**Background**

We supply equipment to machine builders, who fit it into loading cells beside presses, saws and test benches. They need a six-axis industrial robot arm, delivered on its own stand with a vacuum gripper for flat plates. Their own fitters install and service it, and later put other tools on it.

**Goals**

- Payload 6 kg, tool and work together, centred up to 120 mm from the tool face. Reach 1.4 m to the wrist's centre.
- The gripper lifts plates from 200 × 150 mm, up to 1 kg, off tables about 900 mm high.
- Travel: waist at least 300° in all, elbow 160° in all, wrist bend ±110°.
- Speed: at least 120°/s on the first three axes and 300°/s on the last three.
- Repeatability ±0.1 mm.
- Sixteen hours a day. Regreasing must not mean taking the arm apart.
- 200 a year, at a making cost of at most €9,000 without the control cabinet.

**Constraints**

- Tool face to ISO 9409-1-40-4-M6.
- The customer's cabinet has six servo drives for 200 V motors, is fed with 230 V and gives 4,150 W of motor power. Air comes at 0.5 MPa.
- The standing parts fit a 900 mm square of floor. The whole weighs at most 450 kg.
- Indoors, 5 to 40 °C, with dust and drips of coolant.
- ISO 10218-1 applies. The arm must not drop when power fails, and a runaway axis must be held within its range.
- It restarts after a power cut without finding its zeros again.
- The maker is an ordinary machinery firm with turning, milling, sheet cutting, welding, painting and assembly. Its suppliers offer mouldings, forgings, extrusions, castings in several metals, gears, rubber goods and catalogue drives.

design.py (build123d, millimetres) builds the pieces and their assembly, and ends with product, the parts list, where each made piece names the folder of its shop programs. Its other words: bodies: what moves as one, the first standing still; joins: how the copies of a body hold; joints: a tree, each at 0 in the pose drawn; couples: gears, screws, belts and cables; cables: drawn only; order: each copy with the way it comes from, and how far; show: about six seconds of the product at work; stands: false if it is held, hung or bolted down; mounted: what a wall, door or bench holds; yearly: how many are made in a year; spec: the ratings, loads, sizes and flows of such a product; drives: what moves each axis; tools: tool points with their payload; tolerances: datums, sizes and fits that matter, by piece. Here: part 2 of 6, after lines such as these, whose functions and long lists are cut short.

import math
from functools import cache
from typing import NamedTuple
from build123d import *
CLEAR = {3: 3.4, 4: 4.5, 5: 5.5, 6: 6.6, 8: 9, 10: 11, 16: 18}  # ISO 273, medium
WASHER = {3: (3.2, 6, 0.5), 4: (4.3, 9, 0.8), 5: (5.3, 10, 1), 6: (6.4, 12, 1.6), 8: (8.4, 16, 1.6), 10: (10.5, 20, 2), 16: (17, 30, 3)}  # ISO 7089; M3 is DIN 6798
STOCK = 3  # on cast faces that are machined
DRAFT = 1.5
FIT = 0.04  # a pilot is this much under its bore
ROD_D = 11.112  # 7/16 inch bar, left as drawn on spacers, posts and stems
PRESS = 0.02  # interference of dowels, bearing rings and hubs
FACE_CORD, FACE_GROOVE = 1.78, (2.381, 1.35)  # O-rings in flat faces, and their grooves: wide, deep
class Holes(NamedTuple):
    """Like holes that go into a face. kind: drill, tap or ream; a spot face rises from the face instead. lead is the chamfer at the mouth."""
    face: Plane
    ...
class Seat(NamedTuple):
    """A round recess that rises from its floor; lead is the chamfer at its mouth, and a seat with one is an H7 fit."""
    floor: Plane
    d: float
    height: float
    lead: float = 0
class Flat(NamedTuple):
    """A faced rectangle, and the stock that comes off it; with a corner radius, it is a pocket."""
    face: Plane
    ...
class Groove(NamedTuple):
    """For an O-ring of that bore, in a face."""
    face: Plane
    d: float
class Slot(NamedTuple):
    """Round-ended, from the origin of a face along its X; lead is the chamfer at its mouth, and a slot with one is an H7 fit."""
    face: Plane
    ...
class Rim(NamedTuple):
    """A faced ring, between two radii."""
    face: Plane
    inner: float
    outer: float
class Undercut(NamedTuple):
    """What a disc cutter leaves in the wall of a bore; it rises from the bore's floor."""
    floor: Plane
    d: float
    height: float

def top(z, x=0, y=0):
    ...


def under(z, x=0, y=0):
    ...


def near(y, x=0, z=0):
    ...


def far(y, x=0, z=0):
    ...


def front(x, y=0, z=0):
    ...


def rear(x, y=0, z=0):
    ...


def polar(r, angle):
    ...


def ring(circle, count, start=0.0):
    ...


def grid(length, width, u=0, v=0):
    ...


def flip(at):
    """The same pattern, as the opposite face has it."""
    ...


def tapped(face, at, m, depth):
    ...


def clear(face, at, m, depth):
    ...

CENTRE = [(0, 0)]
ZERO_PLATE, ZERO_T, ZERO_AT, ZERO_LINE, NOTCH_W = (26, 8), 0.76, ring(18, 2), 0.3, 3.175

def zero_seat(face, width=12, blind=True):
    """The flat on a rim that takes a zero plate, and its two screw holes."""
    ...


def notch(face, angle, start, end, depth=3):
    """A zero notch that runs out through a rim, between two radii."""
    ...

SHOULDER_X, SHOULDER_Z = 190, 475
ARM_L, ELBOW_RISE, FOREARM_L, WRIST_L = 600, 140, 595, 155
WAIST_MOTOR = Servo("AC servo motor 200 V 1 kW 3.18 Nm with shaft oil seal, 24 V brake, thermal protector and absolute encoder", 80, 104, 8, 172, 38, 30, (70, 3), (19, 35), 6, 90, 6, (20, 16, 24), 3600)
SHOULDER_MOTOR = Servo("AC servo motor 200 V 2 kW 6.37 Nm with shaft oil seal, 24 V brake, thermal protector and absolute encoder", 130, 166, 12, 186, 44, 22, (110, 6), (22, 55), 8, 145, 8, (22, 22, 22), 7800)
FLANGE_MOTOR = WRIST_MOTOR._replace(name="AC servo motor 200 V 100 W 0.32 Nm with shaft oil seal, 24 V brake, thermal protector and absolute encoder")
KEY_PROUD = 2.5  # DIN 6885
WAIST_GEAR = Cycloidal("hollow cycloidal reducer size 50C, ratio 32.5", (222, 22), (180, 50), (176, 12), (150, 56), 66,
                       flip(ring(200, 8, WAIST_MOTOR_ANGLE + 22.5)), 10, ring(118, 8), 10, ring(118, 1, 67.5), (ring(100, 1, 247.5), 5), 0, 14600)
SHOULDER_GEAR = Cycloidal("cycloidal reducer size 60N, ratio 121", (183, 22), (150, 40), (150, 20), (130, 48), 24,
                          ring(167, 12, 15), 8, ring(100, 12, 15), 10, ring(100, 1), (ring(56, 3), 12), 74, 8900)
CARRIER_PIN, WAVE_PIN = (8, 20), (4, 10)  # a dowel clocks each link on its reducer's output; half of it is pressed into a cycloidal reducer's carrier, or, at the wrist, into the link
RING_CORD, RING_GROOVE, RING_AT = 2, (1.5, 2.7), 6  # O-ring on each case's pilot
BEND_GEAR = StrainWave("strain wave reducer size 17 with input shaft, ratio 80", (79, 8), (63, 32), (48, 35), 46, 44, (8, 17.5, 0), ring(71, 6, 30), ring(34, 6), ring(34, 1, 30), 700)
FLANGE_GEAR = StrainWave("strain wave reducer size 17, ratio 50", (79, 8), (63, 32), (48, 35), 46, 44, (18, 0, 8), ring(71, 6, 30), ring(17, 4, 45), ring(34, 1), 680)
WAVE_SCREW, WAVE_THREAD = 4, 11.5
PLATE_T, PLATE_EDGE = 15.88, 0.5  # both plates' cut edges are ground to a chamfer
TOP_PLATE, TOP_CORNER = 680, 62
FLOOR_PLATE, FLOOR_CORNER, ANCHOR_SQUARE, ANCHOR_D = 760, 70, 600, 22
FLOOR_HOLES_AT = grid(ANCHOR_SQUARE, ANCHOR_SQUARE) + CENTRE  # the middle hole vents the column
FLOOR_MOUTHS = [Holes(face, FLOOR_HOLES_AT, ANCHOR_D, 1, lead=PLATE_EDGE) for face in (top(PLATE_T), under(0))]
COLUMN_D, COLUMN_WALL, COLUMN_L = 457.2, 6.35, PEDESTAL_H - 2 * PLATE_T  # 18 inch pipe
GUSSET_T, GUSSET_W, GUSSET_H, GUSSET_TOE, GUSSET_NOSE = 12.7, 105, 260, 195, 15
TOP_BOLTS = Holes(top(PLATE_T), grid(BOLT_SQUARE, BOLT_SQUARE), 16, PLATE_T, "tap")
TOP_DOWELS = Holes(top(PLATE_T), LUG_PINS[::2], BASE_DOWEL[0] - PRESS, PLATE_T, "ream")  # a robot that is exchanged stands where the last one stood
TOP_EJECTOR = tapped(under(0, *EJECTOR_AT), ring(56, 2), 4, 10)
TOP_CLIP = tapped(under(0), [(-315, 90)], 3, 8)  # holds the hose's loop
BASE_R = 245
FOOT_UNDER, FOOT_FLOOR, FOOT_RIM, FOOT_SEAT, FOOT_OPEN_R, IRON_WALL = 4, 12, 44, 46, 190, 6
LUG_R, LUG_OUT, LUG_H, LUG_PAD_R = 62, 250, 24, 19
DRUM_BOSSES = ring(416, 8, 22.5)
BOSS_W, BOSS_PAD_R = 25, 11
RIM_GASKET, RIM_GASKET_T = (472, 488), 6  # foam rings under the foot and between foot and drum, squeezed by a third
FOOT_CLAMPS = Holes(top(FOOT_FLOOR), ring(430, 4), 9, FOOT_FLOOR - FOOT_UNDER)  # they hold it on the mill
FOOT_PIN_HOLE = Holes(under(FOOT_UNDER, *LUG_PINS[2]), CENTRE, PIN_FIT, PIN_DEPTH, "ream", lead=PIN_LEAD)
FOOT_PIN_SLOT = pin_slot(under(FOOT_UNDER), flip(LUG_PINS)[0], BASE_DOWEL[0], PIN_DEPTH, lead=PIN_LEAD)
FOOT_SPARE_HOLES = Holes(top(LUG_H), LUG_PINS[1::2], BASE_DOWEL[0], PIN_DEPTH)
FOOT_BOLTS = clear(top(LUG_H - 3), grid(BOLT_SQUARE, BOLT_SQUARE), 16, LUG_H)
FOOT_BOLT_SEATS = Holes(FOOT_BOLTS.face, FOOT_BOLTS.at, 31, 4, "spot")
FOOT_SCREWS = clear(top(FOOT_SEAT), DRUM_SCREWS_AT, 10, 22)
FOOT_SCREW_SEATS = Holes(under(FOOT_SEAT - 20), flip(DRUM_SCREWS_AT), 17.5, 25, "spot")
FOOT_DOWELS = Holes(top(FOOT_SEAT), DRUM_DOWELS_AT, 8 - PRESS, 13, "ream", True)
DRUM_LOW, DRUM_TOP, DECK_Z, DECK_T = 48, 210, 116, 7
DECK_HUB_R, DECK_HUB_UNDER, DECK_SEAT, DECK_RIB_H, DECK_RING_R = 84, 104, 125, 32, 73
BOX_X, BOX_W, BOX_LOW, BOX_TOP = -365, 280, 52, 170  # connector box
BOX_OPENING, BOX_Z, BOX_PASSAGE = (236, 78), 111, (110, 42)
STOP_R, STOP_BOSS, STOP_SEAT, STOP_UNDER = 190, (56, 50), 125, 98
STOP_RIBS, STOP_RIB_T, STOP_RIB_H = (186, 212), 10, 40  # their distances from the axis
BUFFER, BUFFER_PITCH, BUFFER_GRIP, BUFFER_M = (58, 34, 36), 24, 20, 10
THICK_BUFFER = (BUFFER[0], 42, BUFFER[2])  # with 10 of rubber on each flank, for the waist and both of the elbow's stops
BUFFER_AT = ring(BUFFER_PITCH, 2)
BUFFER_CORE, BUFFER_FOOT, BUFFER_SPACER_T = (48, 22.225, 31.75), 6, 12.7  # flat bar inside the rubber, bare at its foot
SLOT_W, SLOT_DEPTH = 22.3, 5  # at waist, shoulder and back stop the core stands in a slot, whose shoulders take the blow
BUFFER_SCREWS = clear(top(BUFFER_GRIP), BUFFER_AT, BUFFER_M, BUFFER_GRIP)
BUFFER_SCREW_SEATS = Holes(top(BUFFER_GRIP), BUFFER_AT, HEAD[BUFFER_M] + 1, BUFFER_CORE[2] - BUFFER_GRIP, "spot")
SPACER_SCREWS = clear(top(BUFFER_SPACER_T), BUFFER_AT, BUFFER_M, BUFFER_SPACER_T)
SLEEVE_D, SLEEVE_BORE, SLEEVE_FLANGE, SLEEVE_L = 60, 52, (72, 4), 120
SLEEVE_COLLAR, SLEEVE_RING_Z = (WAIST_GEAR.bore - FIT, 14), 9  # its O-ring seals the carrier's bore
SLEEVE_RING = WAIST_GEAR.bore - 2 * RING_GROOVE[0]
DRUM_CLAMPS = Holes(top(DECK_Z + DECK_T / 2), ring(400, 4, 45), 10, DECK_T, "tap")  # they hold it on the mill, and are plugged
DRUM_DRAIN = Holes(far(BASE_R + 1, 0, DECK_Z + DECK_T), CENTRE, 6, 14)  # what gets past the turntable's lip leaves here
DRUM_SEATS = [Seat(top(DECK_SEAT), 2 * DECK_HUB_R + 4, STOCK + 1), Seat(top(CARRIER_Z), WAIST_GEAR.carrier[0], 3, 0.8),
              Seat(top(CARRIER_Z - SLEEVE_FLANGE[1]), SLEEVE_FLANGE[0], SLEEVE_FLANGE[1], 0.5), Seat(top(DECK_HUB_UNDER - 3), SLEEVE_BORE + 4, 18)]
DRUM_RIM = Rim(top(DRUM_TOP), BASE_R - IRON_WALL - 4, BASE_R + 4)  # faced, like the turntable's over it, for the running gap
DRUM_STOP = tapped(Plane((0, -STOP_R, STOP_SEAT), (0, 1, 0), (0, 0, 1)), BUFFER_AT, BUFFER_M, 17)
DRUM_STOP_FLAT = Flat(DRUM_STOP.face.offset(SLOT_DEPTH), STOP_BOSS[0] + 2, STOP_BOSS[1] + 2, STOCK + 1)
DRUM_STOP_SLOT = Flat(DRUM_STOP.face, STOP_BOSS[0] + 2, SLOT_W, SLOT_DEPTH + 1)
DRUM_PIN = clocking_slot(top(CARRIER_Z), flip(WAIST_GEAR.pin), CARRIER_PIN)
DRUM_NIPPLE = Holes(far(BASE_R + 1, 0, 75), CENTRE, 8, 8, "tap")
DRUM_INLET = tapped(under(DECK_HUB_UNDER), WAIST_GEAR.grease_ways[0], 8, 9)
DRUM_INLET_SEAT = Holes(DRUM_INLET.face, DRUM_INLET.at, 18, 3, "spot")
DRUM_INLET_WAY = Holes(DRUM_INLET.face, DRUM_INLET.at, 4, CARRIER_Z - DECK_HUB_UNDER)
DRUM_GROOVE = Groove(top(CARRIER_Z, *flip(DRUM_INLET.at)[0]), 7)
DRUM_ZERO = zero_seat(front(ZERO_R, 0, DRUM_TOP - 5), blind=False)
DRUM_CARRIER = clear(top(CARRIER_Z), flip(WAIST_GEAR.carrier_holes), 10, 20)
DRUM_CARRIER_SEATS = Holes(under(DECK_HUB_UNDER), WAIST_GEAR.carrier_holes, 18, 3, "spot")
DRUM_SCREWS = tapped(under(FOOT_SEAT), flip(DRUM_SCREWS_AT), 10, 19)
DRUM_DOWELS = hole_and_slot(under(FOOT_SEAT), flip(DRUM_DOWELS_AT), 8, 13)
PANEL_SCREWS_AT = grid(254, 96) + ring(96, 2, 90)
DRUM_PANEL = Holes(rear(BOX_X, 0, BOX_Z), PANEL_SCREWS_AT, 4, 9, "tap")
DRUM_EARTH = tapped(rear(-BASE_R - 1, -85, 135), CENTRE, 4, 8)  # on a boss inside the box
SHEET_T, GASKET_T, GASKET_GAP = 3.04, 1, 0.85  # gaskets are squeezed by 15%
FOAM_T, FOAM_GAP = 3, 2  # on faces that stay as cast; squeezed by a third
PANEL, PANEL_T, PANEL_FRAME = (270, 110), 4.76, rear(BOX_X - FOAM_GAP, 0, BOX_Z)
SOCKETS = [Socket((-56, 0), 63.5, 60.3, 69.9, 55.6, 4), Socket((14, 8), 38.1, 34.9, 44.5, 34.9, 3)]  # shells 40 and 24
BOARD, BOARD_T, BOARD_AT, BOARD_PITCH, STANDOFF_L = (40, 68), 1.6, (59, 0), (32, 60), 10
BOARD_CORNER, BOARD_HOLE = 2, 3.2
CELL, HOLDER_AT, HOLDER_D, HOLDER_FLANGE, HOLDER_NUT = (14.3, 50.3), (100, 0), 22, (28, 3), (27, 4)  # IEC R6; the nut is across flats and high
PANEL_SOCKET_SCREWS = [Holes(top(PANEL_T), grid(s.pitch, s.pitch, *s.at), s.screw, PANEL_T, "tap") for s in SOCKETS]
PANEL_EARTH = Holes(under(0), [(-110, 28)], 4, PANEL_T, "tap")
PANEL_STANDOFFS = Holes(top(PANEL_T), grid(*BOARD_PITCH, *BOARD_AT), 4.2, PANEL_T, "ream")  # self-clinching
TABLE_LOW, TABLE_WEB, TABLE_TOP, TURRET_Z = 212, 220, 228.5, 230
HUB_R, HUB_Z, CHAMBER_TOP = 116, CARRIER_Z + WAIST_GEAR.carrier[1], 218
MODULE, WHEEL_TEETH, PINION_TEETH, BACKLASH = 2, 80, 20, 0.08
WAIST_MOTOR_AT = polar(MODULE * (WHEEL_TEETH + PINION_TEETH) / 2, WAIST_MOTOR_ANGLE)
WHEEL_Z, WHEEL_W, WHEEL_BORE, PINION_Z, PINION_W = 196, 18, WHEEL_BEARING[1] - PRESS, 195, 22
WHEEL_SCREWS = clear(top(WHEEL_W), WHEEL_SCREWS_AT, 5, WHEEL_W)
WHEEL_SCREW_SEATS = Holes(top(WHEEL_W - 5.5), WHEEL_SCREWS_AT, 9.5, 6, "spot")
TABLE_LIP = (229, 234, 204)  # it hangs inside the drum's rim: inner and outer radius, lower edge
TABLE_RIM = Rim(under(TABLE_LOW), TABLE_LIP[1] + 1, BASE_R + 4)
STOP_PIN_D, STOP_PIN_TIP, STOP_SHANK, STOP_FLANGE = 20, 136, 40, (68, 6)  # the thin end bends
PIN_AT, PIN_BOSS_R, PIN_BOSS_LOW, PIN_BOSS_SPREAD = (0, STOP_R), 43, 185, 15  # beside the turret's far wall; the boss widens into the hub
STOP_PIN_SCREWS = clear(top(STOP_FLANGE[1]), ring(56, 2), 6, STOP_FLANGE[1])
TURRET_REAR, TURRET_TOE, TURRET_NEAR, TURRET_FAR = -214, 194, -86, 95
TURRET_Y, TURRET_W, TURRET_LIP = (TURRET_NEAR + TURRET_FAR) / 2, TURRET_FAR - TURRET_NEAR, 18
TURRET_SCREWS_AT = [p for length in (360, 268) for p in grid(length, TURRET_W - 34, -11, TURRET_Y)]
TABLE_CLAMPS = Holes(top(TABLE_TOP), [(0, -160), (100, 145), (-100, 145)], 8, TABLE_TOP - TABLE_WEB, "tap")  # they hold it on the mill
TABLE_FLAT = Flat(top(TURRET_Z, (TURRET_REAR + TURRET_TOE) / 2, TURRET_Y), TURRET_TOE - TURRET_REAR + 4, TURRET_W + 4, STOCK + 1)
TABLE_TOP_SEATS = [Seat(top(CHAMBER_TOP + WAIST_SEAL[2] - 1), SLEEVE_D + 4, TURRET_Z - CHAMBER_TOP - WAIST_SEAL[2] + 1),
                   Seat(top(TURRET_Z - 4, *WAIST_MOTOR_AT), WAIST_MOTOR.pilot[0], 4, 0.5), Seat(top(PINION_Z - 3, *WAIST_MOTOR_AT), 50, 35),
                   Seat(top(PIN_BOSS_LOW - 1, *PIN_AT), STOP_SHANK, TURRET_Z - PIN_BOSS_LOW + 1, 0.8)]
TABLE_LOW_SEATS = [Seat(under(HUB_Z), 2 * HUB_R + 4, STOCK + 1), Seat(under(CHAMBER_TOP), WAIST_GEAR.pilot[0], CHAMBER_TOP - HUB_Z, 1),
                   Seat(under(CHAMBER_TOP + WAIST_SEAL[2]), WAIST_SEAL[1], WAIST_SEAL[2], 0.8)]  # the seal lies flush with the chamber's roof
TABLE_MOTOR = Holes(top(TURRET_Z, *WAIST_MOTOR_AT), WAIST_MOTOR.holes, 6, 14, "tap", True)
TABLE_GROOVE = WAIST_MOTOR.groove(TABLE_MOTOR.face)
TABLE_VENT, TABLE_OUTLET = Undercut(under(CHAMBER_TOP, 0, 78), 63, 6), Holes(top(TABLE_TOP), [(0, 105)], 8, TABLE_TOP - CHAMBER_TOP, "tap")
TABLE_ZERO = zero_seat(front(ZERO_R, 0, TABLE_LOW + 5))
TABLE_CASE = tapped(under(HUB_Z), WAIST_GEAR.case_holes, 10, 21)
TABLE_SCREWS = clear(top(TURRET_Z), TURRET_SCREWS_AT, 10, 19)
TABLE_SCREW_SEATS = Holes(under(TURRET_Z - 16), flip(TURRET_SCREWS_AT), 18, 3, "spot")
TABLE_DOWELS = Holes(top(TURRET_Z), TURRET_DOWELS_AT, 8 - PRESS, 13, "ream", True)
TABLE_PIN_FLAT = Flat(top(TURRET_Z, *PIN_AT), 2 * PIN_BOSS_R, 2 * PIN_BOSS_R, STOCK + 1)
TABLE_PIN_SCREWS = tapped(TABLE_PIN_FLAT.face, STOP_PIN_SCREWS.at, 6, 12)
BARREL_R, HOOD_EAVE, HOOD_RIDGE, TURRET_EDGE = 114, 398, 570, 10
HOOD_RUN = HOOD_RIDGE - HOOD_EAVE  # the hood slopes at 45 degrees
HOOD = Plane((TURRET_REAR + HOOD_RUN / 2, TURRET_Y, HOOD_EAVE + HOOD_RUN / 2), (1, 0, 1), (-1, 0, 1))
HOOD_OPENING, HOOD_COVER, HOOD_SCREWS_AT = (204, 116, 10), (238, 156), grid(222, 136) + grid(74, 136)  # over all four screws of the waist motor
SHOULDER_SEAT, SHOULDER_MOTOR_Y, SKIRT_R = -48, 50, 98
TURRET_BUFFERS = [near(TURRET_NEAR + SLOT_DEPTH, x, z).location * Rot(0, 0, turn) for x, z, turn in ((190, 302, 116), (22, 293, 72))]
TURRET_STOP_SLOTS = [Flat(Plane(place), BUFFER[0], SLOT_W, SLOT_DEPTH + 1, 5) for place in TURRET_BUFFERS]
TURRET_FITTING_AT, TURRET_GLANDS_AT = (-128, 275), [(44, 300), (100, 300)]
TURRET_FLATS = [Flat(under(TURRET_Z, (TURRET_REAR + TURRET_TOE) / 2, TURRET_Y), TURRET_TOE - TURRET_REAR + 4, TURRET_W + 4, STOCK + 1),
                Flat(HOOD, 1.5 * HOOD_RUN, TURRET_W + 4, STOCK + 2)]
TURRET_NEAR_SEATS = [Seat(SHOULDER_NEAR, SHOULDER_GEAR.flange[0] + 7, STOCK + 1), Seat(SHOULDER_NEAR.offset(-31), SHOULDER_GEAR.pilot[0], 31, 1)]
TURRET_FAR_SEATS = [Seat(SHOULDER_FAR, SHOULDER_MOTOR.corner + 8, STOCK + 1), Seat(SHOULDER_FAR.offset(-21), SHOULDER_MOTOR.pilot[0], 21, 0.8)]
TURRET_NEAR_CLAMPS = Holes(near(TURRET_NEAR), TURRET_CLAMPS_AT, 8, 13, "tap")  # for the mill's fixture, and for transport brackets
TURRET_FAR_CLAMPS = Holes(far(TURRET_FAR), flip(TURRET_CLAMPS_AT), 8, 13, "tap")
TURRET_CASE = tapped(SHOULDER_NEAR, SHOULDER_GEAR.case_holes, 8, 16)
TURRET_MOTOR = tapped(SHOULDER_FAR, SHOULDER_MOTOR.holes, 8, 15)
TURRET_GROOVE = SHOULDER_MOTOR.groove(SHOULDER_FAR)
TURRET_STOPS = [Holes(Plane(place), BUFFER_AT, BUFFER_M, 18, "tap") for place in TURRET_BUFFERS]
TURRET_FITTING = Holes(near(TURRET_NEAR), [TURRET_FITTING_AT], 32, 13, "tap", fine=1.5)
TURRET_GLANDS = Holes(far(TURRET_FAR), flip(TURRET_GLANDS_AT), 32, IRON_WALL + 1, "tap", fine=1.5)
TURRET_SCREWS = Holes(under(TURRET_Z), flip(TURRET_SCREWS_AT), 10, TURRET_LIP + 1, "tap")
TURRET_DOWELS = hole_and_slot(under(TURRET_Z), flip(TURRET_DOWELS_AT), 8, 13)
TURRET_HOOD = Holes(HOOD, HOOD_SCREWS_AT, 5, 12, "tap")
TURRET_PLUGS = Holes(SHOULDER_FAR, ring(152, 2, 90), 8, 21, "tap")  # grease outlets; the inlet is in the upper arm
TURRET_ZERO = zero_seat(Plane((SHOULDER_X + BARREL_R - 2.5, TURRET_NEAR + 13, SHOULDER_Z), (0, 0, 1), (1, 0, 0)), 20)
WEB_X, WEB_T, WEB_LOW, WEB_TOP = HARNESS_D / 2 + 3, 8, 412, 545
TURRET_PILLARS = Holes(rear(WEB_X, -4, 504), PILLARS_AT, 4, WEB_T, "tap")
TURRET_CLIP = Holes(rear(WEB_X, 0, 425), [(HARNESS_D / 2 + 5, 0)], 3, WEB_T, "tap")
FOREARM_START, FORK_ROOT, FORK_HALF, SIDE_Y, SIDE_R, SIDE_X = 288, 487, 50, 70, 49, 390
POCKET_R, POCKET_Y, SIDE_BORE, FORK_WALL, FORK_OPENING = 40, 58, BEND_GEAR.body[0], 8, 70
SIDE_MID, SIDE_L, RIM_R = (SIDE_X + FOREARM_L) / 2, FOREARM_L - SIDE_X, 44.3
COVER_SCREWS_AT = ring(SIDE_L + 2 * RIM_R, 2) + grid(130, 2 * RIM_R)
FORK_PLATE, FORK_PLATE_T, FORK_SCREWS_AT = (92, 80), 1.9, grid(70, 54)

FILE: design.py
FOREARM_FORK = Holes(front(FORK_ROOT), FORK_SCREWS_AT, 4, FORK_WALL + 1, "tap")
CLIPS_AT, GREY_D = [(406, -55), (568, -55)], 16
FOREARM_CLIPS = tapped(top(SIDE_R - 1), CLIPS_AT, 3, 6)
FOREARM_CLIP_SEATS = Holes(FOREARM_CLIPS.face, CLIPS_AT, 9, 4, "spot")
COVER_H, COVER_R, COVER_EDGE, COVER_WALL, COVER_GRIP = 18, 48.5, 11, 4, 6
COVER_FLAT = Flat(under(0), SIDE_L + 2 * SIDE_R + 4, 2 * SIDE_R + 4, STOCK)
COVER_SCREWS = clear(under(0), COVER_SCREWS_AT, 3, COVER_GRIP + 1)
COVER_NOTCH, COVER_NOTCH_WAYS = 6.35, (0, 180, 90, 90, 270, 270)  # each screw head sits in a notch that opens outward

# ---------------------------------------------------------------- wrist

WRIST_R, WRIST_HALF, WRIST_END, WRIST_END_R, WRIST_CORNER_R, WRIST_TAPER = 48.5, 47, 112, 46.5, 66, (10, 96)
BEND_FACE = -POCKET_Y - BEND_GEAR.flange[1] + BEND_GEAR.output[1]
WRIST_WALL_Y, WRIST_SHOULDER_Y, WRIST_NECK_R, WRIST_PRINT_R = -25.5, 31, 30.5, 19
BEARING = (25, 47, 12)  # 6005-2RS, greased for life: its face lies open to the gap of the fork
JOURNAL = BEARING[0] + PRESS / 2  # k5
BEARING_Y, STUB_BORE, STUB_FLANGE_T = WRIST_HALF - BEARING[2], 20, 6
BEARING_FLOOR, WRIST_BORE, BEND_SLEEVE_COLLAR = BEARING_Y - 2, 42, 1.2  # the outer ring slides in its seat, 0.8 clear of the collar: the reducer's bearing alone locates the wrist
BEND_SLEEVE_L = POCKET_Y + STUB_FLANGE_T - BEARING_FLOOR
ADAPTOR_X, ADAPTOR_T = 78, 6
FLANGE_GEAR_X = ADAPTOR_X + ADAPTOR_T
CAP_L, CAP_SPIGOT, CAP_SCREWS_AT, FLANGE_SEAL = 15, 3, ring(86, 6), (56, 70, 7)
WRIST_NEAR_SEATS = [Seat(near(BEND_FACE - 2.5), BEND_GEAR.body[0] + 3, 15), Seat(near(BEND_FACE), BEND_GEAR.output[0], 2.5, 0.5)]
WRIST_FAR_SEATS = [Seat(far(BEARING_FLOOR), BEARING[1], WRIST_HALF - BEARING_FLOOR, 0.5), Seat(far(WRIST_WALL_Y), WRIST_BORE, BEARING_FLOOR - WRIST_WALL_Y)]
WRIST_END_SEATS = [Seat(front(WRIST_END), 2 * WRIST_END_R + 4, STOCK + 1), Seat(front(ADAPTOR_X), FLANGE_GEAR.flange[0], WRIST_END - ADAPTOR_X, 0.5)]
WRIST_SCREWS = clear(near(BEND_FACE), flip(BEND_GEAR.output_holes), WAVE_SCREW, 8)
WRIST_PIN = Holes(near(BEND_FACE), flip(BEND_GEAR.pin), WAVE_PIN[0] - PRESS, 8, "ream")
WRIST_NOTCH = notch(far(WRIST_HALF), -90, WRIST_R - 8, WRIST_R + 2, 4)
WRIST_CASE = tapped(front(ADAPTOR_X), FLANGE_GEAR.case_holes, WAVE_SCREW, 12.5)
WRIST_CAP = tapped(front(WRIST_END), CAP_SCREWS_AT, 3, 11)
STUB_SCREWS = clear(top(STUB_FLANGE_T), BEND_GEAR.case_holes, WAVE_SCREW, STUB_FLANGE_T)
STUB_JACKS = Holes(top(STUB_FLANGE_T), ring(71, 2), WAVE_SCREW, STUB_FLANGE_T, "tap")  # two of its screws, put in here, lift it out
ADAPTOR_SCREWS = clear(top(ADAPTOR_T), FLANGE_GEAR.case_holes, WAVE_SCREW, ADAPTOR_T)
ADAPTOR_MOTOR = Holes(top(ADAPTOR_T), FLANGE_MOTOR.holes, 3, ADAPTOR_T, "tap")
ADAPTOR_GROOVES = [Groove(face, FLANGE_MOTOR.pilot[0] + 3) for face in (under(0), top(ADAPTOR_T))]  # an O-ring toward the motor and one toward the reducer
CAP_SCREWS = clear(top(CAP_L), CAP_SCREWS_AT, 3, CAP_L)
CAP_ZERO = zero_seat(far(WRIST_END_R - 2, 0, CAP_L - 5))
FLANGE_X = FLANGE_GEAR_X + FLANGE_GEAR.output[1]
HUB_END, HUB_END_T = FLANGE_MOTOR.shaft[1] - ADAPTOR_T, 1.5  # the wave generator is screwed to the end of its motor's shaft, through the output's plug hole
OUTPUT_PLUG = Holes(top(FLANGE_GEAR.output[1]), CENTRE, 8, 15, "tap")
FLANGE_L, FLANGE_D, FLANGE_SKIRT, FLANGE_WEB, FLANGE_VENT = WRIST_L - FLANGE_X, FLANGE_SEAL[0], 2, 10, 6
TOOL_SPIGOT, TOOL_BORE, TOOL_AT, TOOL_DOWEL_AT = (50, 6), 25, ring(40, 4, 45), ring(40, 1)  # ISO 9409-1-40-4-M6
TOOL_SPIGOT_D, TOOL_SPIGOT_BAND = TOOL_SPIGOT[0] - 0.02, [-0.019, 0.02]  # the standard's h8, from its middle
FLANGE_TOOL = tapped(top(FLANGE_L), TOOL_AT, 6, 14)
FLANGE_DOWEL = Holes(top(FLANGE_L), TOOL_DOWEL_AT, 6, 8.5, "ream", True)  # H7; each tool brings its own dowel
FLANGE_PIN = Holes(under(0), FLANGE_GEAR.pin, 5 - PRESS, 6.5, "ream", True)  # it takes the torque off the four screws
OUTPUT_PIN = FLANGE_PIN._replace(face=top(FLANGE_GEAR.output[1]), d=FLANGE_PIN.d + PRESS)
FLANGE_SCREWS = clear(under(0), FLANGE_GEAR.output_holes, WAVE_SCREW, FLANGE_WEB)
FLANGE_NOTCH = notch(top(FLANGE_L - TOOL_SPIGOT[1]), 90, FLANGE_D / 2 - 0.7, FLANGE_D / 2 + 3, 9)

# ---------------------------------------------------------------- gripper

# The mount's dowel slides into the flange, and goes on with its pilot into the upper plate. Sleeves and spigots go through the acrylic, so that the screws clamp metal
MOUNT_D, MOUNT_L, MOUNT_SKIRT, MOUNT_SPIGOT, MOUNT_BORE, TOOL_DOWEL = 60, 12, 3, (20, 6), 12, (6, 28)
MOUNT_RECESS = TOOL_SPIGOT[0] + 0.05  # easy on the flange's spigot, so that the dowel finds its hole
TOOL_SLEEVE_D, POST_SPIGOT = 9.5, 8
UPPER_PLATE, UPPER_T, LOWER_PLATE, LOWER_T, GRIPPER_CORNER = (112, 72), 9.53, (172, 112), 12.7, 5
POST_D, POST_L, POSTS_AT, CUPS_AT = ROD_D, 78, grid(88, 48), grid(140, 88)
UPPER_X = WRIST_L + MOUNT_L
LOWER_X = UPPER_X + UPPER_T + POST_L
STEM_D, STEM_L, STEM_THREAD, STEM_BORE, STEM_BARB = ROD_D, 20.5, 24, 4, (9.5, 8)
STEM_NECK = (6.5, 4)  # behind the barb
CUP_D, CUP_H, PUSH_FITTING, TUBE_D = 20, 15, (13, 24), 6
MOUNT_SCREWS = clear(top(MOUNT_L), TOOL_AT, 6, MOUNT_L)
MOUNT_DOWEL = Holes(top(MOUNT_L), TOOL_DOWEL_AT, TOOL_DOWEL[0] - PRESS, MOUNT_L, "ream")
POST_ENDS = [tapped(face, CENTRE, 5, 13) for face in (top(POST_L + LOWER_T), under(-UPPER_T))]
DISTRIBUTOR, HOSE_D = (22, 36), 8
CUPS_Z = LOWER_T + WASHER[8][2] + STEM_L
CONDUIT_D, FITTING_D, FITTING_L, FITTING_BORE = 46, 56, 62, 26
TIE_D = 2.5  # a cable tie's strap, drawn round


# ================================================================ modelling aids

UP, DOWN = (Align.CENTER, Align.CENTER, Align.MIN), (Align.CENTER, Align.CENTER, Align.MAX)


def broken(points):
    """An outline (r, z); a third number is the chamfer on that corner."""
    out = []
    for before, (r, z, *edge), after in zip(points[-1:] + points[:-1], points, points[1:] + points[:1]):
        here = Vector(r, z)
        out += [tuple(here + (Vector(*p[:2]) - here).normalized() * edge[0])[:2] for p in (before, after)] if edge else [(r, z)]
    return out


def spun(points, at=Plane.XY):
    """The outline (r, z), revolved about the normal of a plane."""
    with BuildPart() as part:
        with BuildSketch(Plane(at.origin, at.x_dir, -at.y_dir)):
            Polygon(*broken(points), align=None)
        revolve(axis=Axis(at.origin, at.z_dir))
    return part.part


def face_of(points):
    with BuildSketch() as sketch:
        Polygon(*points, align=None)
    face = sketch.sketch.face()
    return face if face.normal_at().Z > 0 else -face


def drafted(sketch, at, length, draft=DRAFT):
    """A sketch raised from a plane, with draft; a negative length goes the other way."""
    with BuildPart() as part:
        for face in sketch.faces():
            placed = at * face
            way = at.z_dir * math.copysign(1, length)
            extrude(placed if placed.normal_at().dot(way) > 0 else -placed, abs(length), taper=draft)
    return part.part


def discs(at, r):
    with BuildSketch() as sketch:
        with Locations(*at):
            Circle(r)
    return sketch.sketch


def oblong(length, width, corner, at=(0, 0)):
    with BuildSketch() as sketch:
        with Locations(at):
            RectangleRounded(length, width, corner)
    return sketch.sketch


def stadium(between, r, at=(0, 0), turn=0):
    with BuildSketch() as sketch:
        with Locations(at):
            SlotCenterToCenter(between, 2 * r, rotation=turn)
    return sketch.sketch


def lean(height):
    return abs(height) * math.tan(math.radians(DRAFT))


def machine(*features):
    """Cuts flats, rims, grooves, slots, seats and holes from the part that is being built."""
    for f in features:
        if isinstance(f, Flat) and f.corner:
            extrude(f.face * oblong(f.length, f.width, f.corner), f.height, mode=Mode.SUBTRACT)
        elif isinstance(f, Flat):
            with Locations(f.face):
                Box(f.length, f.width, f.height, align=UP, mode=Mode.SUBTRACT)
        elif isinstance(f, Groove):
            r, (wide, deep) = f.d / 2, FACE_GROOVE
            add(spun([(r, -deep), (r + wide, -deep), (r + wide, 1), (r, 1)], f.face), mode=Mode.SUBTRACT)
        elif isinstance(f, Slot):
            extrude(f.face.offset(1) * stadium(f.length, f.width / 2, (f.length / 2, 0)), -f.depth - 1, mode=Mode.SUBTRACT)
            if f.lead:
                loft([f.face.offset(z) * stadium(f.length, f.width / 2 + f.lead + z, (f.length / 2, 0)) for z in (1, -f.lead - 0.5)], mode=Mode.SUBTRACT)
        elif isinstance(f, Rim):
            add(spun([(f.inner, 0), (f.outer, 0), (f.outer, STOCK + 1), (f.inner, STOCK + 1)], f.face), mode=Mode.SUBTRACT)
        elif isinstance(f, Undercut):
            with Locations(f.floor):
                Cylinder(f.d / 2, f.height, align=UP, mode=Mode.SUBTRACT)
        elif isinstance(f, Seat):
            r, h = f.d / 2, f.height
            mouth = [(r, h - f.lead), (r + f.lead + 0.2, h + 0.2), (0, h + 0.2)] if f.lead else [(r, h), (0, h)]
            add(spun([(0, 0), (r, 0), *mouth], f.floor), mode=Mode.SUBTRACT)
        elif f.kind == "spot":
            with Locations(*f.places()):
                Cylinder(f.d / 2, f.depth, align=UP, mode=Mode.SUBTRACT)
        else:
            end = [(f.core / 2, -f.depth), (f.core / 2, -f.drilled), (0, -f.drilled - 0.18 * f.core)] if f.blind else [(0, -f.depth)]
            mouth = [(f.d / 2 + f.lead + 1, 1), (f.d / 2, -f.lead)] if f.lead else [(f.d / 2, 1)]
            tool = spun([(0, 1), *mouth, (f.d / 2, -f.depth), *end])
            with Locations(*f.places()):
                add(tool, mode=Mode.SUBTRACT)


def flat_piece(sketch, thickness, *features):
    with BuildPart() as part:
        extrude(sketch, thickness, dir=(0, 0, 1))
        machine(*features)
    return part.part


def turned_piece(outline, *features):
    with BuildPart() as part:
        add(spun(outline))
        machine(*features)
    return part.part


def plate_outline(length, width, corner, *holes):
    """A rounded plate with round holes, each (places, diameter)."""
    with BuildSketch() as sketch:
        RectangleRounded(length, width, corner)
        for at, d in holes:
            with Locations(*at):
                Circle(d / 2, mode=Mode.SUBTRACT)
    return sketch.sketch


def gasket(outline, opening, thickness=GASKET_T):
    with BuildPart() as part:
        with BuildSketch():
            add(outline)
            add(opening, mode=Mode.SUBTRACT)
        extrude(amount=thickness)
    return part.part


# ================================================================ pedestal

def pedestal_plate(side, corner, bolts=()):
    with BuildSketch() as sketch:
        Rectangle(side, side)
        chamfer(sketch.vertices(), corner)
        for at in bolts:
            with Locations(at):
                Circle(ANCHOR_D / 2, mode=Mode.SUBTRACT)
    return sketch.sketch


def chamfered_plate(sketch, *features):
    with BuildPart() as part:
        extrude(sketch, PLATE_T)
        chamfer(part.edges().filter_by(Plane.XY).filter_by(GeomType.LINE), PLATE_EDGE)
        machine(*features)
    return part.part


def make_top_plate():
    return chamfered_plate(pedestal_plate(TOP_PLATE, TOP_CORNER), TOP_BOLTS, TOP_DOWELS, TOP_EJECTOR, TOP_CLIP)


def floor_outline():
    return pedestal_plate(FLOOR_PLATE, FLOOR_CORNER, FLOOR_HOLES_AT)


def make_floor_plate():
    return chamfered_plate(floor_outline(), *FLOOR_MOUTHS)


def make_column():
    with BuildPart() as part:
        with BuildSketch():
            Circle(COLUMN_D / 2)
            Circle(COLUMN_D / 2 - COLUMN_WALL, mode=Mode.SUBTRACT)
        extrude(amount=COLUMN_L)
    return part.part


def gusset_outline():
    heel = 12  # clears the column's weld
    return face_of([(heel, 0), (GUSSET_W, 0), (GUSSET_W, GUSSET_TOE), (GUSSET_NOSE, GUSSET_H), (0, GUSSET_H), (0, heel)])


def make_gusset():
    return flat_piece(gusset_outline(), GUSSET_T)


# ================================================================ base

def radial_bosses(reach):
    """The eight bosses that join foot and drum, each run out into the wall."""
    with BuildSketch() as sketch:
        for u, v in DRUM_BOSSES:
            with Locations(Pos(u, v) * Rot(0, 0, math.degrees(math.atan2(v, u)))):
                Circle(BOSS_W / 2 + 1)
                Rectangle(reach - math.hypot(u, v), BOSS_W + 2, align=(Align.MIN, Align.CENTER))
    return sketch.sketch


@cache
def base_foot_casting():
    r, wall = BASE_R + 2, IRON_WALL
    with BuildPart() as part:
        add(spun([(0, FOOT_UNDER), (r, FOOT_UNDER), (r - lean(FOOT_RIM), FOOT_RIM, 1.5), (0, FOOT_RIM)]))
        with BuildPart() as lugs:
            add(drafted(discs(ring(2 * LUG_OUT, 4, 45), LUG_R), top(FOOT_UNDER), LUG_H - FOOT_UNDER, 3))
            fillet(lugs.edges().group_by(Axis.Z)[-1], 2)
        fillet([e for e in part.edges(Select.NEW) if e.center().Z > FOOT_UNDER + 1], 4)
        add(spun([(0, FOOT_UNDER), (FOOT_OPEN_R, FOOT_UNDER), (FOOT_OPEN_R + 0.5, FOOT_FLOOR), (r - wall - 1 - lean(FOOT_RIM), FOOT_FLOOR, 4), (r - wall - 1, FOOT_RIM),
                  (0, FOOT_RIM)]), mode=Mode.SUBTRACT)
        add(drafted(radial_bosses(r - wall / 2), top(FOOT_FLOOR - 1), FOOT_RIM - FOOT_FLOOR - 1))
        add(drafted(discs(DRUM_BOSSES, BOSS_PAD_R + 1), top(FOOT_RIM - 3), FOOT_SEAT + STOCK - FOOT_RIM + 3, 3))
        add(drafted(discs(FOOT_BOLTS.at, LUG_PAD_R), top(FOOT_UNDER), -FOOT_UNDER - STOCK, 3))
    return part.part


def make_base_foot():
    with BuildPart() as part:
        add(base_foot_casting())
        split(bisect_by=top(0), keep=Keep.TOP)
        split(bisect_by=top(FOOT_SEAT), keep=Keep.BOTTOM)
        machine(FOOT_BOLT_SEATS, FOOT_BOLTS, FOOT_CLAMPS, FOOT_PIN_HOLE, FOOT_PIN_SLOT, FOOT_SPARE_HOLES, FOOT_SCREW_SEATS, FOOT_SCREWS, FOOT_DOWELS)
    return part.part


@cache
def base_drum_skin():
    """Parted in the deck. The connector box runs on past its rear face, as the core's print."""
    low, high, deck = DECK_Z - DRUM_LOW, DRUM_TOP - DECK_Z, DECK_T / 2
    rim = BASE_R - IRON_WALL
    hub_top, hub_low, bore = DECK_SEAT + STOCK, DECK_HUB_UNDER - 2, SLEEVE_BORE / 2 - 2
    ring_low = DECK_Z - deck - DECK_RIB_H
    with BuildPart() as part:
        add(spun([(BASE_R + 1, DECK_Z), (BASE_R + 1 - high / 55, DRUM_TOP + STOCK), (rim, DRUM_TOP + STOCK), (rim - high / 55, DECK_Z + deck, 4),
                  (DECK_HUB_R + 3, DECK_Z + deck), (DECK_HUB_R, hub_top), (bore + 0.5, hub_top), (bore, DECK_Z), (bore + 0.5, hub_low),
                  (DECK_RING_R - 1, hub_low), (DECK_RING_R, ring_low), (DECK_RING_R + IRON_WALL, ring_low), (DECK_RING_R + IRON_WALL + 1, DECK_Z - deck, 4),
                  (rim - low / 55, DECK_Z - deck, 4), (rim, DRUM_LOW), (BASE_R + 1 - low / 55, DRUM_LOW, 1)]))
        with BuildSketch(mode=Mode.PRIVATE) as ribs:
            with PolarLocations(DECK_RING_R + 3, 8, 22.5):
                Rectangle(125, IRON_WALL + 1, align=(Align.MIN, Align.CENTER))
        add(drafted(ribs.sketch, top(DECK_Z), ring_low + 2 - DECK_Z))
        add(drafted(radial_bosses(BASE_R - 4), top(DECK_Z), DRUM_LOW + 2 - DECK_Z, 1))
        add(drafted(discs(DRUM_BOSSES, BOSS_PAD_R + 1), top(DRUM_LOW + 3), FOOT_SEAT - STOCK - DRUM_LOW - 3, 3))
        with BuildPart() as stop:
            with BuildSketch(mode=Mode.PRIVATE) as tie:
                with Locations((0, -STOP_R - STOP_BOSS[0] / 2)):
                    RectangleRounded(STOP_BOSS[1] + 30, 2 * STOP_BOSS[0] + 20, 20)
            add(drafted(tie.sketch, top(DECK_Z), STOP_SEAT - 1 - DECK_Z, 30))
            add(drafted(tie.sketch, top(DECK_Z), STOP_UNDER - DECK_Z, 20))
            add(drafted(oblong(*STOP_BOSS, 10), DRUM_STOP.face.offset(-2), SLOT_DEPTH + STOCK + 2))
            for r in STOP_RIBS:
                add(drafted(oblong(2 * r * math.tan(math.radians(22.5)), STOP_RIB_T, 2, (0, -r)), top(DECK_Z), -deck - STOP_RIB_H))
            Cylinder(BASE_R - 3, 4 * DRUM_TOP, mode=Mode.INTERSECT)
        with BuildPart() as box:
            plan = face_of([(BOX_X - 40, -BOX_W / 2), (-150, -BOX_W / 2), (-150, BOX_W / 2), (BOX_X - 40, BOX_W / 2)])
            add(drafted(plan, top(DECK_Z), BOX_TOP - DECK_Z))
            add(drafted(plan, top(DECK_Z), BOX_LOW - DECK_Z))
            fillet([e for e in box.edges().filter_by(Axis.X) if abs(e.center().Z - DECK_Z) > 1], 8)
            Cylinder(BASE_R - 3, 4 * DRUM_TOP, mode=Mode.SUBTRACT)
    return part.part


@cache
def base_drum_room():
    """The inside of the connector box, its opening and its passage under the deck."""
    wide, high = BOX_W - 2 * IRON_WALL - 2, BOX_TOP - BOX_LOW - 2 * IRON_WALL
    with BuildPart() as part:
        extrude(front(BOX_X + 9, 0, BOX_Z) * oblong(wide, high, 5), 200)
        Cylinder(BASE_R + 2, 4 * DRUM_TOP, mode=Mode.SUBTRACT)
        with Locations(DRUM_EARTH.face):
            Cylinder(9, 25, align=DOWN, mode=Mode.SUBTRACT)
        extrude(front(BOX_X - 1, 0, BOX_Z) * oblong(*BOX_OPENING, 10), 12)
        extrude(rear(BOX_X, 0, BOX_Z) * oblong(BOX_W + 10, high + 30, 5), 45)
        extrude(front(-BASE_R - 12, 0, DECK_Z - DECK_T / 2 - 5 - BOX_PASSAGE[1] / 2) * oblong(*BOX_PASSAGE, 10), 30)
    return part.part


def make_base_drum():
    with BuildPart() as part:
        add(base_drum_skin())
        add(base_drum_room(), mode=Mode.SUBTRACT)
        split(bisect_by=top(FOOT_SEAT), keep=Keep.TOP)
        machine(DRUM_RIM, *DRUM_SEATS, DRUM_STOP_FLAT, DRUM_STOP_SLOT, DRUM_STOP, DRUM_CARRIER_SEATS, DRUM_CARRIER, DRUM_PIN, DRUM_SCREWS, *DRUM_DOWELS, DRUM_PANEL, DRUM_EARTH, DRUM_CLAMPS,
                DRUM_INLET_SEAT, DRUM_INLET, DRUM_INLET_WAY, DRUM_GROOVE, DRUM_NIPPLE, DRUM_DRAIN, *DRUM_ZERO)
    return part.part


def make_base_gasket():
    return gasket(discs(CENTRE, RIM_GASKET[1] / 2), discs(CENTRE, RIM_GASKET[0] / 2), RIM_GASKET_T)


def zero_outline():
    return plate_outline(*ZERO_PLATE, 1, (ZERO_AT, CLEAR[3]))


def make_zero_plate():
    return flat_piece(zero_outline(), ZERO_T, Flat(top(ZERO_T - ZERO_LINE), ZERO_LINE, ZERO_PLATE[1], ZERO_LINE))


def panel_outline():
    return plate_outline(*PANEL, 6, (PANEL_SCREWS_AT, CLEAR[4]), ([HOLDER_AT], HOLDER_D + 0.4), *(([s.at], s.barrel + 0.5) for s in SOCKETS))


def make_connector_plate():
    return flat_piece(panel_outline(), PANEL_T, *PANEL_SOCKET_SCREWS, PANEL_EARTH, PANEL_STANDOFFS)


def make_connector_gasket():
    return gasket(plate_outline(*PANEL, 6, (PANEL_SCREWS_AT, CLEAR[4])), oblong(*BOX_OPENING, 10), FOAM_T)


def make_battery_board():
    return flat_piece(plate_outline(*BOARD, BOARD_CORNER, (grid(*BOARD_PITCH), BOARD_HOLE)), BOARD_T)


def sleeve_outline(d, bore, flange, length, collar=None, nose=0, fit=FIT):
    """The flange fills its recess, and the reducer nips it."""
    r, b, face = d / 2, bore / 2, flange[1]
    start = [(b, -nose, 0.5), (r, -nose, 0.8), (r, 0)] if nose else [(b, 0, 1)]
    root = [(collar[0] / 2, face), (collar[0] / 2, collar[1], 1), (r, collar[1])] if collar else [(r, face)]
    return [*start, ((flange[0] - fit) / 2, 0, 0.3), ((flange[0] - fit) / 2, face, 0.3), *root, (r, length, 0.8), (b, length, 0.8)]


def tube(bore, d, start, end):
    return spun([(bore / 2, start), (d / 2, start), (d / 2, end), (bore / 2, end)])


WAIST_SLEEVE = sleeve_outline(SLEEVE_D - FIT / 2, SLEEVE_BORE, SLEEVE_FLANGE, SLEEVE_L, SLEEVE_COLLAR)
SLEEVE_GROOVE = (SLEEVE_RING, SLEEVE_COLLAR[0] + 1, SLEEVE_RING_Z - RING_GROOVE[1] / 2, SLEEVE_RING_Z + RING_GROOVE[1] / 2)


def make_waist_sleeve():
    with BuildPart() as part:
        add(spun(WAIST_SLEEVE))
        add(tube(*SLEEVE_GROOVE), mode=Mode.SUBTRACT)
    return part.part


def make_buffer_core():
    with BuildPart() as part:
        Box(*BUFFER_CORE, align=UP)
        machine(BUFFER_SCREW_SEATS, BUFFER_SCREWS)
    return part.part


def buffer_rubber(length, width, high):
    """Bonded round its core: the screws clamp steel."""
    with BuildPart() as part:
        add(drafted(oblong(length, width, 6), top(BUFFER_FOOT), high - BUFFER_FOOT, 1))
        fillet(part.edges().group_by(Axis.Z)[-1], 3)
        Box(*BUFFER_CORE, align=UP, mode=Mode.SUBTRACT)
        with Locations(*[(u, v, BUFFER_CORE[2]) for u, v in BUFFER_AT]):
            Cone(BUFFER_SCREW_SEATS.d / 2, BUFFER_SCREW_SEATS.d / 2 + 0.2, high - BUFFER_CORE[2], align=UP, mode=Mode.SUBTRACT)
    return part.part


def make_buffer():
    return buffer_rubber(*BUFFER)


def make_thick_buffer():
    return buffer_rubber(*THICK_BUFFER)

def spacer_outline():
    return plate_outline(*BUFFER[:2], 6)


def make_buffer_spacer():
    return flat_piece(spacer_outline(), BUFFER_SPACER_T, SPACER_SCREWS)


# ================================================================ turntable and waist gears

@cache
def turntable_casting():
    mid, low, bore = (TABLE_WEB + TABLE_TOP) / 2, HUB_Z - STOCK, WAIST_GEAR.pilot[0] / 2 - STOCK
    inner, outer, edge = TABLE_LIP
    with BuildPart() as part:
        add(spun([(0, TABLE_TOP), (BASE_R - 0.2, TABLE_TOP, 1.5), (BASE_R, mid), (BASE_R - 0.4, TABLE_LOW - STOCK), (outer + 0.3, TABLE_LOW - STOCK),
                  (outer, edge, 1), (inner, edge, 1), (inner - 0.7, TABLE_WEB, 3), (HUB_R + 1, TABLE_WEB, 5), (HUB_R, low), (bore, low),
                  (bore - 1.5, CHAMBER_TOP - STOCK), (0, CHAMBER_TOP - STOCK)]))
        with BuildPart() as lobes:
            add(drafted(discs([WAIST_MOTOR_AT], 55), top(mid), 209 - mid, 3))
            add(drafted(discs([WAIST_MOTOR_AT], 34), top(mid), PINION_Z - 10 - mid, 3))
            Cylinder(bore + 2, 4 * TURRET_Z, mode=Mode.SUBTRACT)
        with BuildSketch(mode=Mode.PRIVATE) as bosses:
            for (u, v), (w, _) in zip(TURRET_SCREWS_AT[:4], TURRET_SCREWS_AT[4:]):
                add(stadium(abs(u - w), 14, ((u + w) / 2, v)))
        add(drafted(bosses.sketch, top(mid), TABLE_LOW - mid, 3))
        with BuildPart() as stop:
            (u, v), reach = polar(PIN_BOSS_R, PIN_BOSS_SPREAD), STOP_R - bore + 20
            root = (u + (reach + v) * math.tan(math.radians(PIN_BOSS_SPREAD)), STOP_R - reach)
            with BuildSketch(mode=Mode.PRIVATE) as plan:
                with BuildLine():
                    Polyline((-u, STOP_R + v), (-root[0], root[1]), root, (u, STOP_R + v))
                    ThreePointArc((u, STOP_R + v), (0, STOP_R + PIN_BOSS_R), (-u, STOP_R + v))
                make_face()
            add(drafted(plan.sketch, top(mid), PIN_BOSS_LOW - mid))
            add(drafted(oblong(64, 28, 1, (0, inner - 12)), top(mid), edge + 1 - mid))  # fills the wedges between boss and lip
            Cylinder(bore + 15, 4 * TURRET_Z, mode=Mode.SUBTRACT)
        add(drafted(discs([PIN_AT], STOP_FLANGE[0] / 2 + 2), top(TABLE_TOP - 1), TURRET_Z + STOCK - TABLE_TOP + 1, 3))
        pad = oblong(TURRET_TOE - TURRET_REAR, TURRET_W, 8, ((TURRET_REAR + TURRET_TOE) / 2, TURRET_Y))
        add(drafted(pad, top(TABLE_TOP - 1), TURRET_Z + STOCK - TABLE_TOP + 1, 3))
    return part.part


def make_turntable():
    with BuildPart() as part:
        add(turntable_casting())
        machine(TABLE_RIM, TABLE_FLAT, TABLE_PIN_FLAT, *TABLE_TOP_SEATS, *TABLE_LOW_SEATS, TABLE_MOTOR, TABLE_GROOVE, TABLE_CASE, TABLE_SCREW_SEATS, TABLE_SCREWS,
                TABLE_DOWELS, TABLE_PIN_SCREWS, TABLE_CLAMPS, TABLE_VENT, TABLE_OUTLET, *TABLE_ZERO)
    return part.part


STOP_PIN = [(0, STOP_PIN_TIP - TURRET_Z), (STOP_PIN_D / 2, STOP_PIN_TIP - TURRET_Z, 1), (STOP_PIN_D / 2, PIN_BOSS_LOW - TURRET_Z - 6), (STOP_PIN_D / 2 + 1, PIN_BOSS_LOW - TURRET_Z - 2),
            (STOP_PIN_D / 2 + 3, PIN_BOSS_LOW - TURRET_Z), ((STOP_SHANK - FIT) / 2, PIN_BOSS_LOW - TURRET_Z, 0.8), ((STOP_SHANK - FIT) / 2, 0), (STOP_FLANGE[0] / 2, 0, 0.5),
            (STOP_FLANGE[0] / 2, STOP_FLANGE[1], 0.5), (0, STOP_FLANGE[1])]  # the neck widens gradually into the shank, so that it bends without tearing


def make_stop_pin():
    return turned_piece(STOP_PIN, STOP_PIN_SCREWS)


def spur_outline(teeth):
    """Involute teeth, 20 degrees, with a tooth on +X."""
    pitch_r = MODULE * teeth / 2
    base, root, tip = pitch_r * math.cos(math.radians(20)), pitch_r - 1.25 * MODULE, pitch_r + MODULE
    involute = lambda r: math.tan(a := math.acos(min(base / r, 1))) - a
    half = lambda r: math.degrees((math.pi * MODULE / 2 - BACKLASH) / (2 * pitch_r) + involute(pitch_r) - involute(r))
    start = max(base, root)
    with BuildSketch() as sketch:
        with BuildLine():
            for k in range(teeth):
                a, step = 360 * k / teeth, 360 / teeth
                for side in (-1, 1):
                    Spline(*[polar(r, a + side * half(r)) for r in (start + (tip - start) * f for f in (0, 0.1, 0.3, 0.6, 1))])
                    if start > root:
                        Line(polar(root, a + side * half(start)), polar(start, a + side * half(start)))
                ThreePointArc(polar(tip, a - half(tip)), polar(tip, a), polar(tip, a + half(tip)))
                ThreePointArc(polar(root, a + half(start)), polar(root, a + step / 2), polar(root, a + step - half(start)))
        make_face()
    return sketch.sketch


def gear_hub(width, hub):
    return [(hub[0] / 2, width), (hub[0] / 2, width + hub[1], 0.5)] if hub[1] else []


def gear_blank(teeth, bore, width, hub=(0, 0)):
    tip = MODULE * (teeth + 2) / 2
    return [(bore / 2, 0, 0.6), (tip, 0), (tip, width), *gear_hub(width, hub), (bore / 2, width + hub[1], 0.6)]


def spur_gear(teeth, bore, width, hub=(0, 0)):
    end = width + hub[1]
    with BuildPart() as part:
        extrude(spur_outline(teeth), width, dir=(0, 0, 1))
        if hub[1]:
            add(spun([(0, width), *gear_hub(width, hub), (0, end)]))
        add(spun([(0, -1), (bore / 2 + 1.6, -1), (bore / 2, 0.6), (bore / 2, end - 0.6), (bore / 2 + 1.6, end + 1), (0, end + 1)]), mode=Mode.SUBTRACT)
    return part.part


def make_waist_wheel():
    with BuildPart() as part:
        add(spur_gear(WHEEL_TEETH, WHEEL_BORE, WHEEL_W))
        machine(WHEEL_SCREW_SEATS, WHEEL_SCREWS)
    return part.part


# The pinion slides on the motor's shaft, so that no press bears on the motor's bearings: the key drives it, and a set screw in its hub holds it
PINION_BORE, PINION_KEYWAY, PINION_HUB = WAIST_MOTOR.shaft[0], WAIST_MOTOR.shaft[0] / 2 + KEY_PROUD + 0.3, (34, 9)  # the hub is across and long
PINION_L = PINION_W + PINION_HUB[1]
PINION_SCREW = Holes(far(PINION_HUB[0] / 2, 0, PINION_W + PINION_HUB[1] / 2), CENTRE, 5, (PINION_HUB[0] - PINION_BORE) / 2 + 1, "tap")


def make_waist_pinion():
    with BuildPart() as part:
        add(spur_gear(PINION_TEETH, PINION_BORE, PINION_W, PINION_HUB))
        Box(PINION_KEYWAY, WAIST_MOTOR.key, 3 * PINION_L, align=(Align.MIN, Align.CENTER, Align.CENTER), mode=Mode.SUBTRACT)
        machine(PINION_SCREW)
    return part.part


# ================================================================ turret

def tangent_point(point, r, side):
    """Where a line from a point touches the shoulder's barrel."""
    du, dv = point[0] - SHOULDER_X, point[1] - SHOULDER_Z
    u, v = polar(r, math.degrees(math.atan2(dv, du) + side * math.acos(r / math.hypot(du, dv))))
    return SHOULDER_X + u, SHOULDER_Z + v


def turret_profile(inset, hood, bottom):
    """The side of the turret: walls set in by inset, the hood's slope by hood."""
    r, back, step = BARREL_R - inset, TURRET_REAR + inset, math.sqrt(2) * hood
    eave, ridge = (back, HOOD_EAVE + inset - step), (TURRET_REAR + HOOD_RUN + step - inset, HOOD_RIDGE - inset)
    toe = (TURRET_TOE - inset + (bottom - TURRET_Z) / 2, bottom)
    crown, chin = tangent_point(ridge, r, -1), tangent_point(toe, r, 1)
    with BuildSketch() as sketch:
        with BuildLine():
            Polyline(chin, toe, (back, bottom), eave, ridge, crown)
            ThreePointArc(crown, (SHOULDER_X + r, SHOULDER_Z), chin)
        make_face()
    return sketch.sketch


@cache
def turret_skin():
    """Parted on y = 0. It runs on below its foot, as the core's print."""
    profile = turret_profile(0, -STOCK, TURRET_Z - 40)
    with BuildPart() as part:
        add(drafted(profile, near(0), -TURRET_NEAR, 1))
        add(drafted(profile, near(0), -TURRET_FAR, 1))
        fillet(part.faces().sort_by(Axis.Y)[0].edges() + part.faces().sort_by(Axis.Y)[-1].edges(), TURRET_EDGE)
    return part.part


@cache
def turret_room():
    """The hollow under the hood, round the shoulder's barrel, with the openings in foot and hood."""
    inside = TURRET_W - 2 * IRON_WALL
    foot = ((TURRET_REAR + TURRET_TOE) / 2, TURRET_Y)
    with BuildPart() as part:
        extrude(near(TURRET_FAR - IRON_WALL) * turret_profile(IRON_WALL + 1, 11, TURRET_Z + TURRET_LIP), inside, dir=(0, -1, 0))
        with Locations(near(0, SHOULDER_X, SHOULDER_Z)):
            Cylinder(BARREL_R - 1, 2 * TURRET_W, mode=Mode.SUBTRACT)
        fillet(part.edges(), 4)
        for place in TURRET_BUFFERS:
            add(drafted(oblong(BUFFER[0] + 16, SLOT_W + 24, 14), Plane(place), -17, 20), mode=Mode.SUBTRACT)
        extrude(near(0) * oblong(WEB_T, WEB_TOP - WEB_LOW, 3, (WEB_X + WEB_T / 2, (WEB_LOW + WEB_TOP) / 2)), TURRET_W, both=True, mode=Mode.SUBTRACT)
        add(drafted(discs([TURRET_FITTING_AT], 30), near(TURRET_NEAR + 5), -7, 20), mode=Mode.SUBTRACT)
        for holes in (TURRET_NEAR_CLAMPS, TURRET_FAR_CLAMPS):
            add(drafted(discs(holes.at, 12), holes.face.offset(-5), -7, 20), mode=Mode.SUBTRACT)
        extrude(top(TURRET_Z - 5) * oblong(TURRET_TOE - TURRET_REAR - 44, TURRET_W - 56, 20, foot), TURRET_LIP + 12)
        extrude(under(TURRET_Z - STOCK) * oblong(TURRET_TOE - TURRET_REAR + 30, TURRET_W + 10, 5, (foot[0] - 10, -foot[1])), 45)
        extrude(HOOD.offset(-18) * oblong(*HOOD_OPENING), 50)
    return part.part


@cache
def shoulder_chamber():
    """Reducer pocket, grease chamber and motor pocket, about the shoulder's axis."""
    seat, motor = SHOULDER_SEAT - STOCK, SHOULDER_MOTOR_Y + STOCK
    pilot, spigot, inner = SHOULDER_GEAR.pilot[0] / 2 - STOCK, SHOULDER_MOTOR.pilot[0] / 2 - STOCK, BARREL_R - IRON_WALL - 1.5
    land, pad = SHOULDER_GEAR.flange[0] / 2 + 1, SHOULDER_MOTOR.corner / 2 + 1
    return spun([(0, TURRET_NEAR - 35), (SKIRT_R, TURRET_NEAR - 35), (SKIRT_R, SHOULDER_SEAT + 1), (land + 1, SHOULDER_SEAT + 1), (land, seat), (pilot, seat),
                 (pilot, SHOULDER_SEAT + 25), (inner, SHOULDER_SEAT + 25, 10), (inner, SHOULDER_MOTOR_Y - 20, 10), (spigot, SHOULDER_MOTOR_Y - 20), (spigot, motor),
                 (pad, motor), (pad + 1, SHOULDER_MOTOR_Y - 1), (SKIRT_R, SHOULDER_MOTOR_Y - 1, 4), (SKIRT_R, TURRET_FAR + 35), (0, TURRET_FAR + 35)],
                far(0, SHOULDER_X, SHOULDER_Z))


def make_turret():
    with BuildPart() as part:
        add(turret_skin())
        add(turret_room(), mode=Mode.SUBTRACT)
        add(shoulder_chamber(), mode=Mode.SUBTRACT)
        machine(*TURRET_FLATS, *TURRET_NEAR_SEATS, *TURRET_FAR_SEATS, TURRET_CASE, TURRET_MOTOR, TURRET_GROOVE, *TURRET_STOP_SLOTS, *TURRET_STOPS,
                TURRET_FITTING, TURRET_GLANDS, TURRET_NEAR_CLAMPS, TURRET_FAR_CLAMPS, TURRET_SCREWS, *TURRET_DOWELS, TURRET_HOOD, TURRET_PLUGS,
                TURRET_PILLARS, TURRET_CLIP, *TURRET_ZERO)
    return part.part
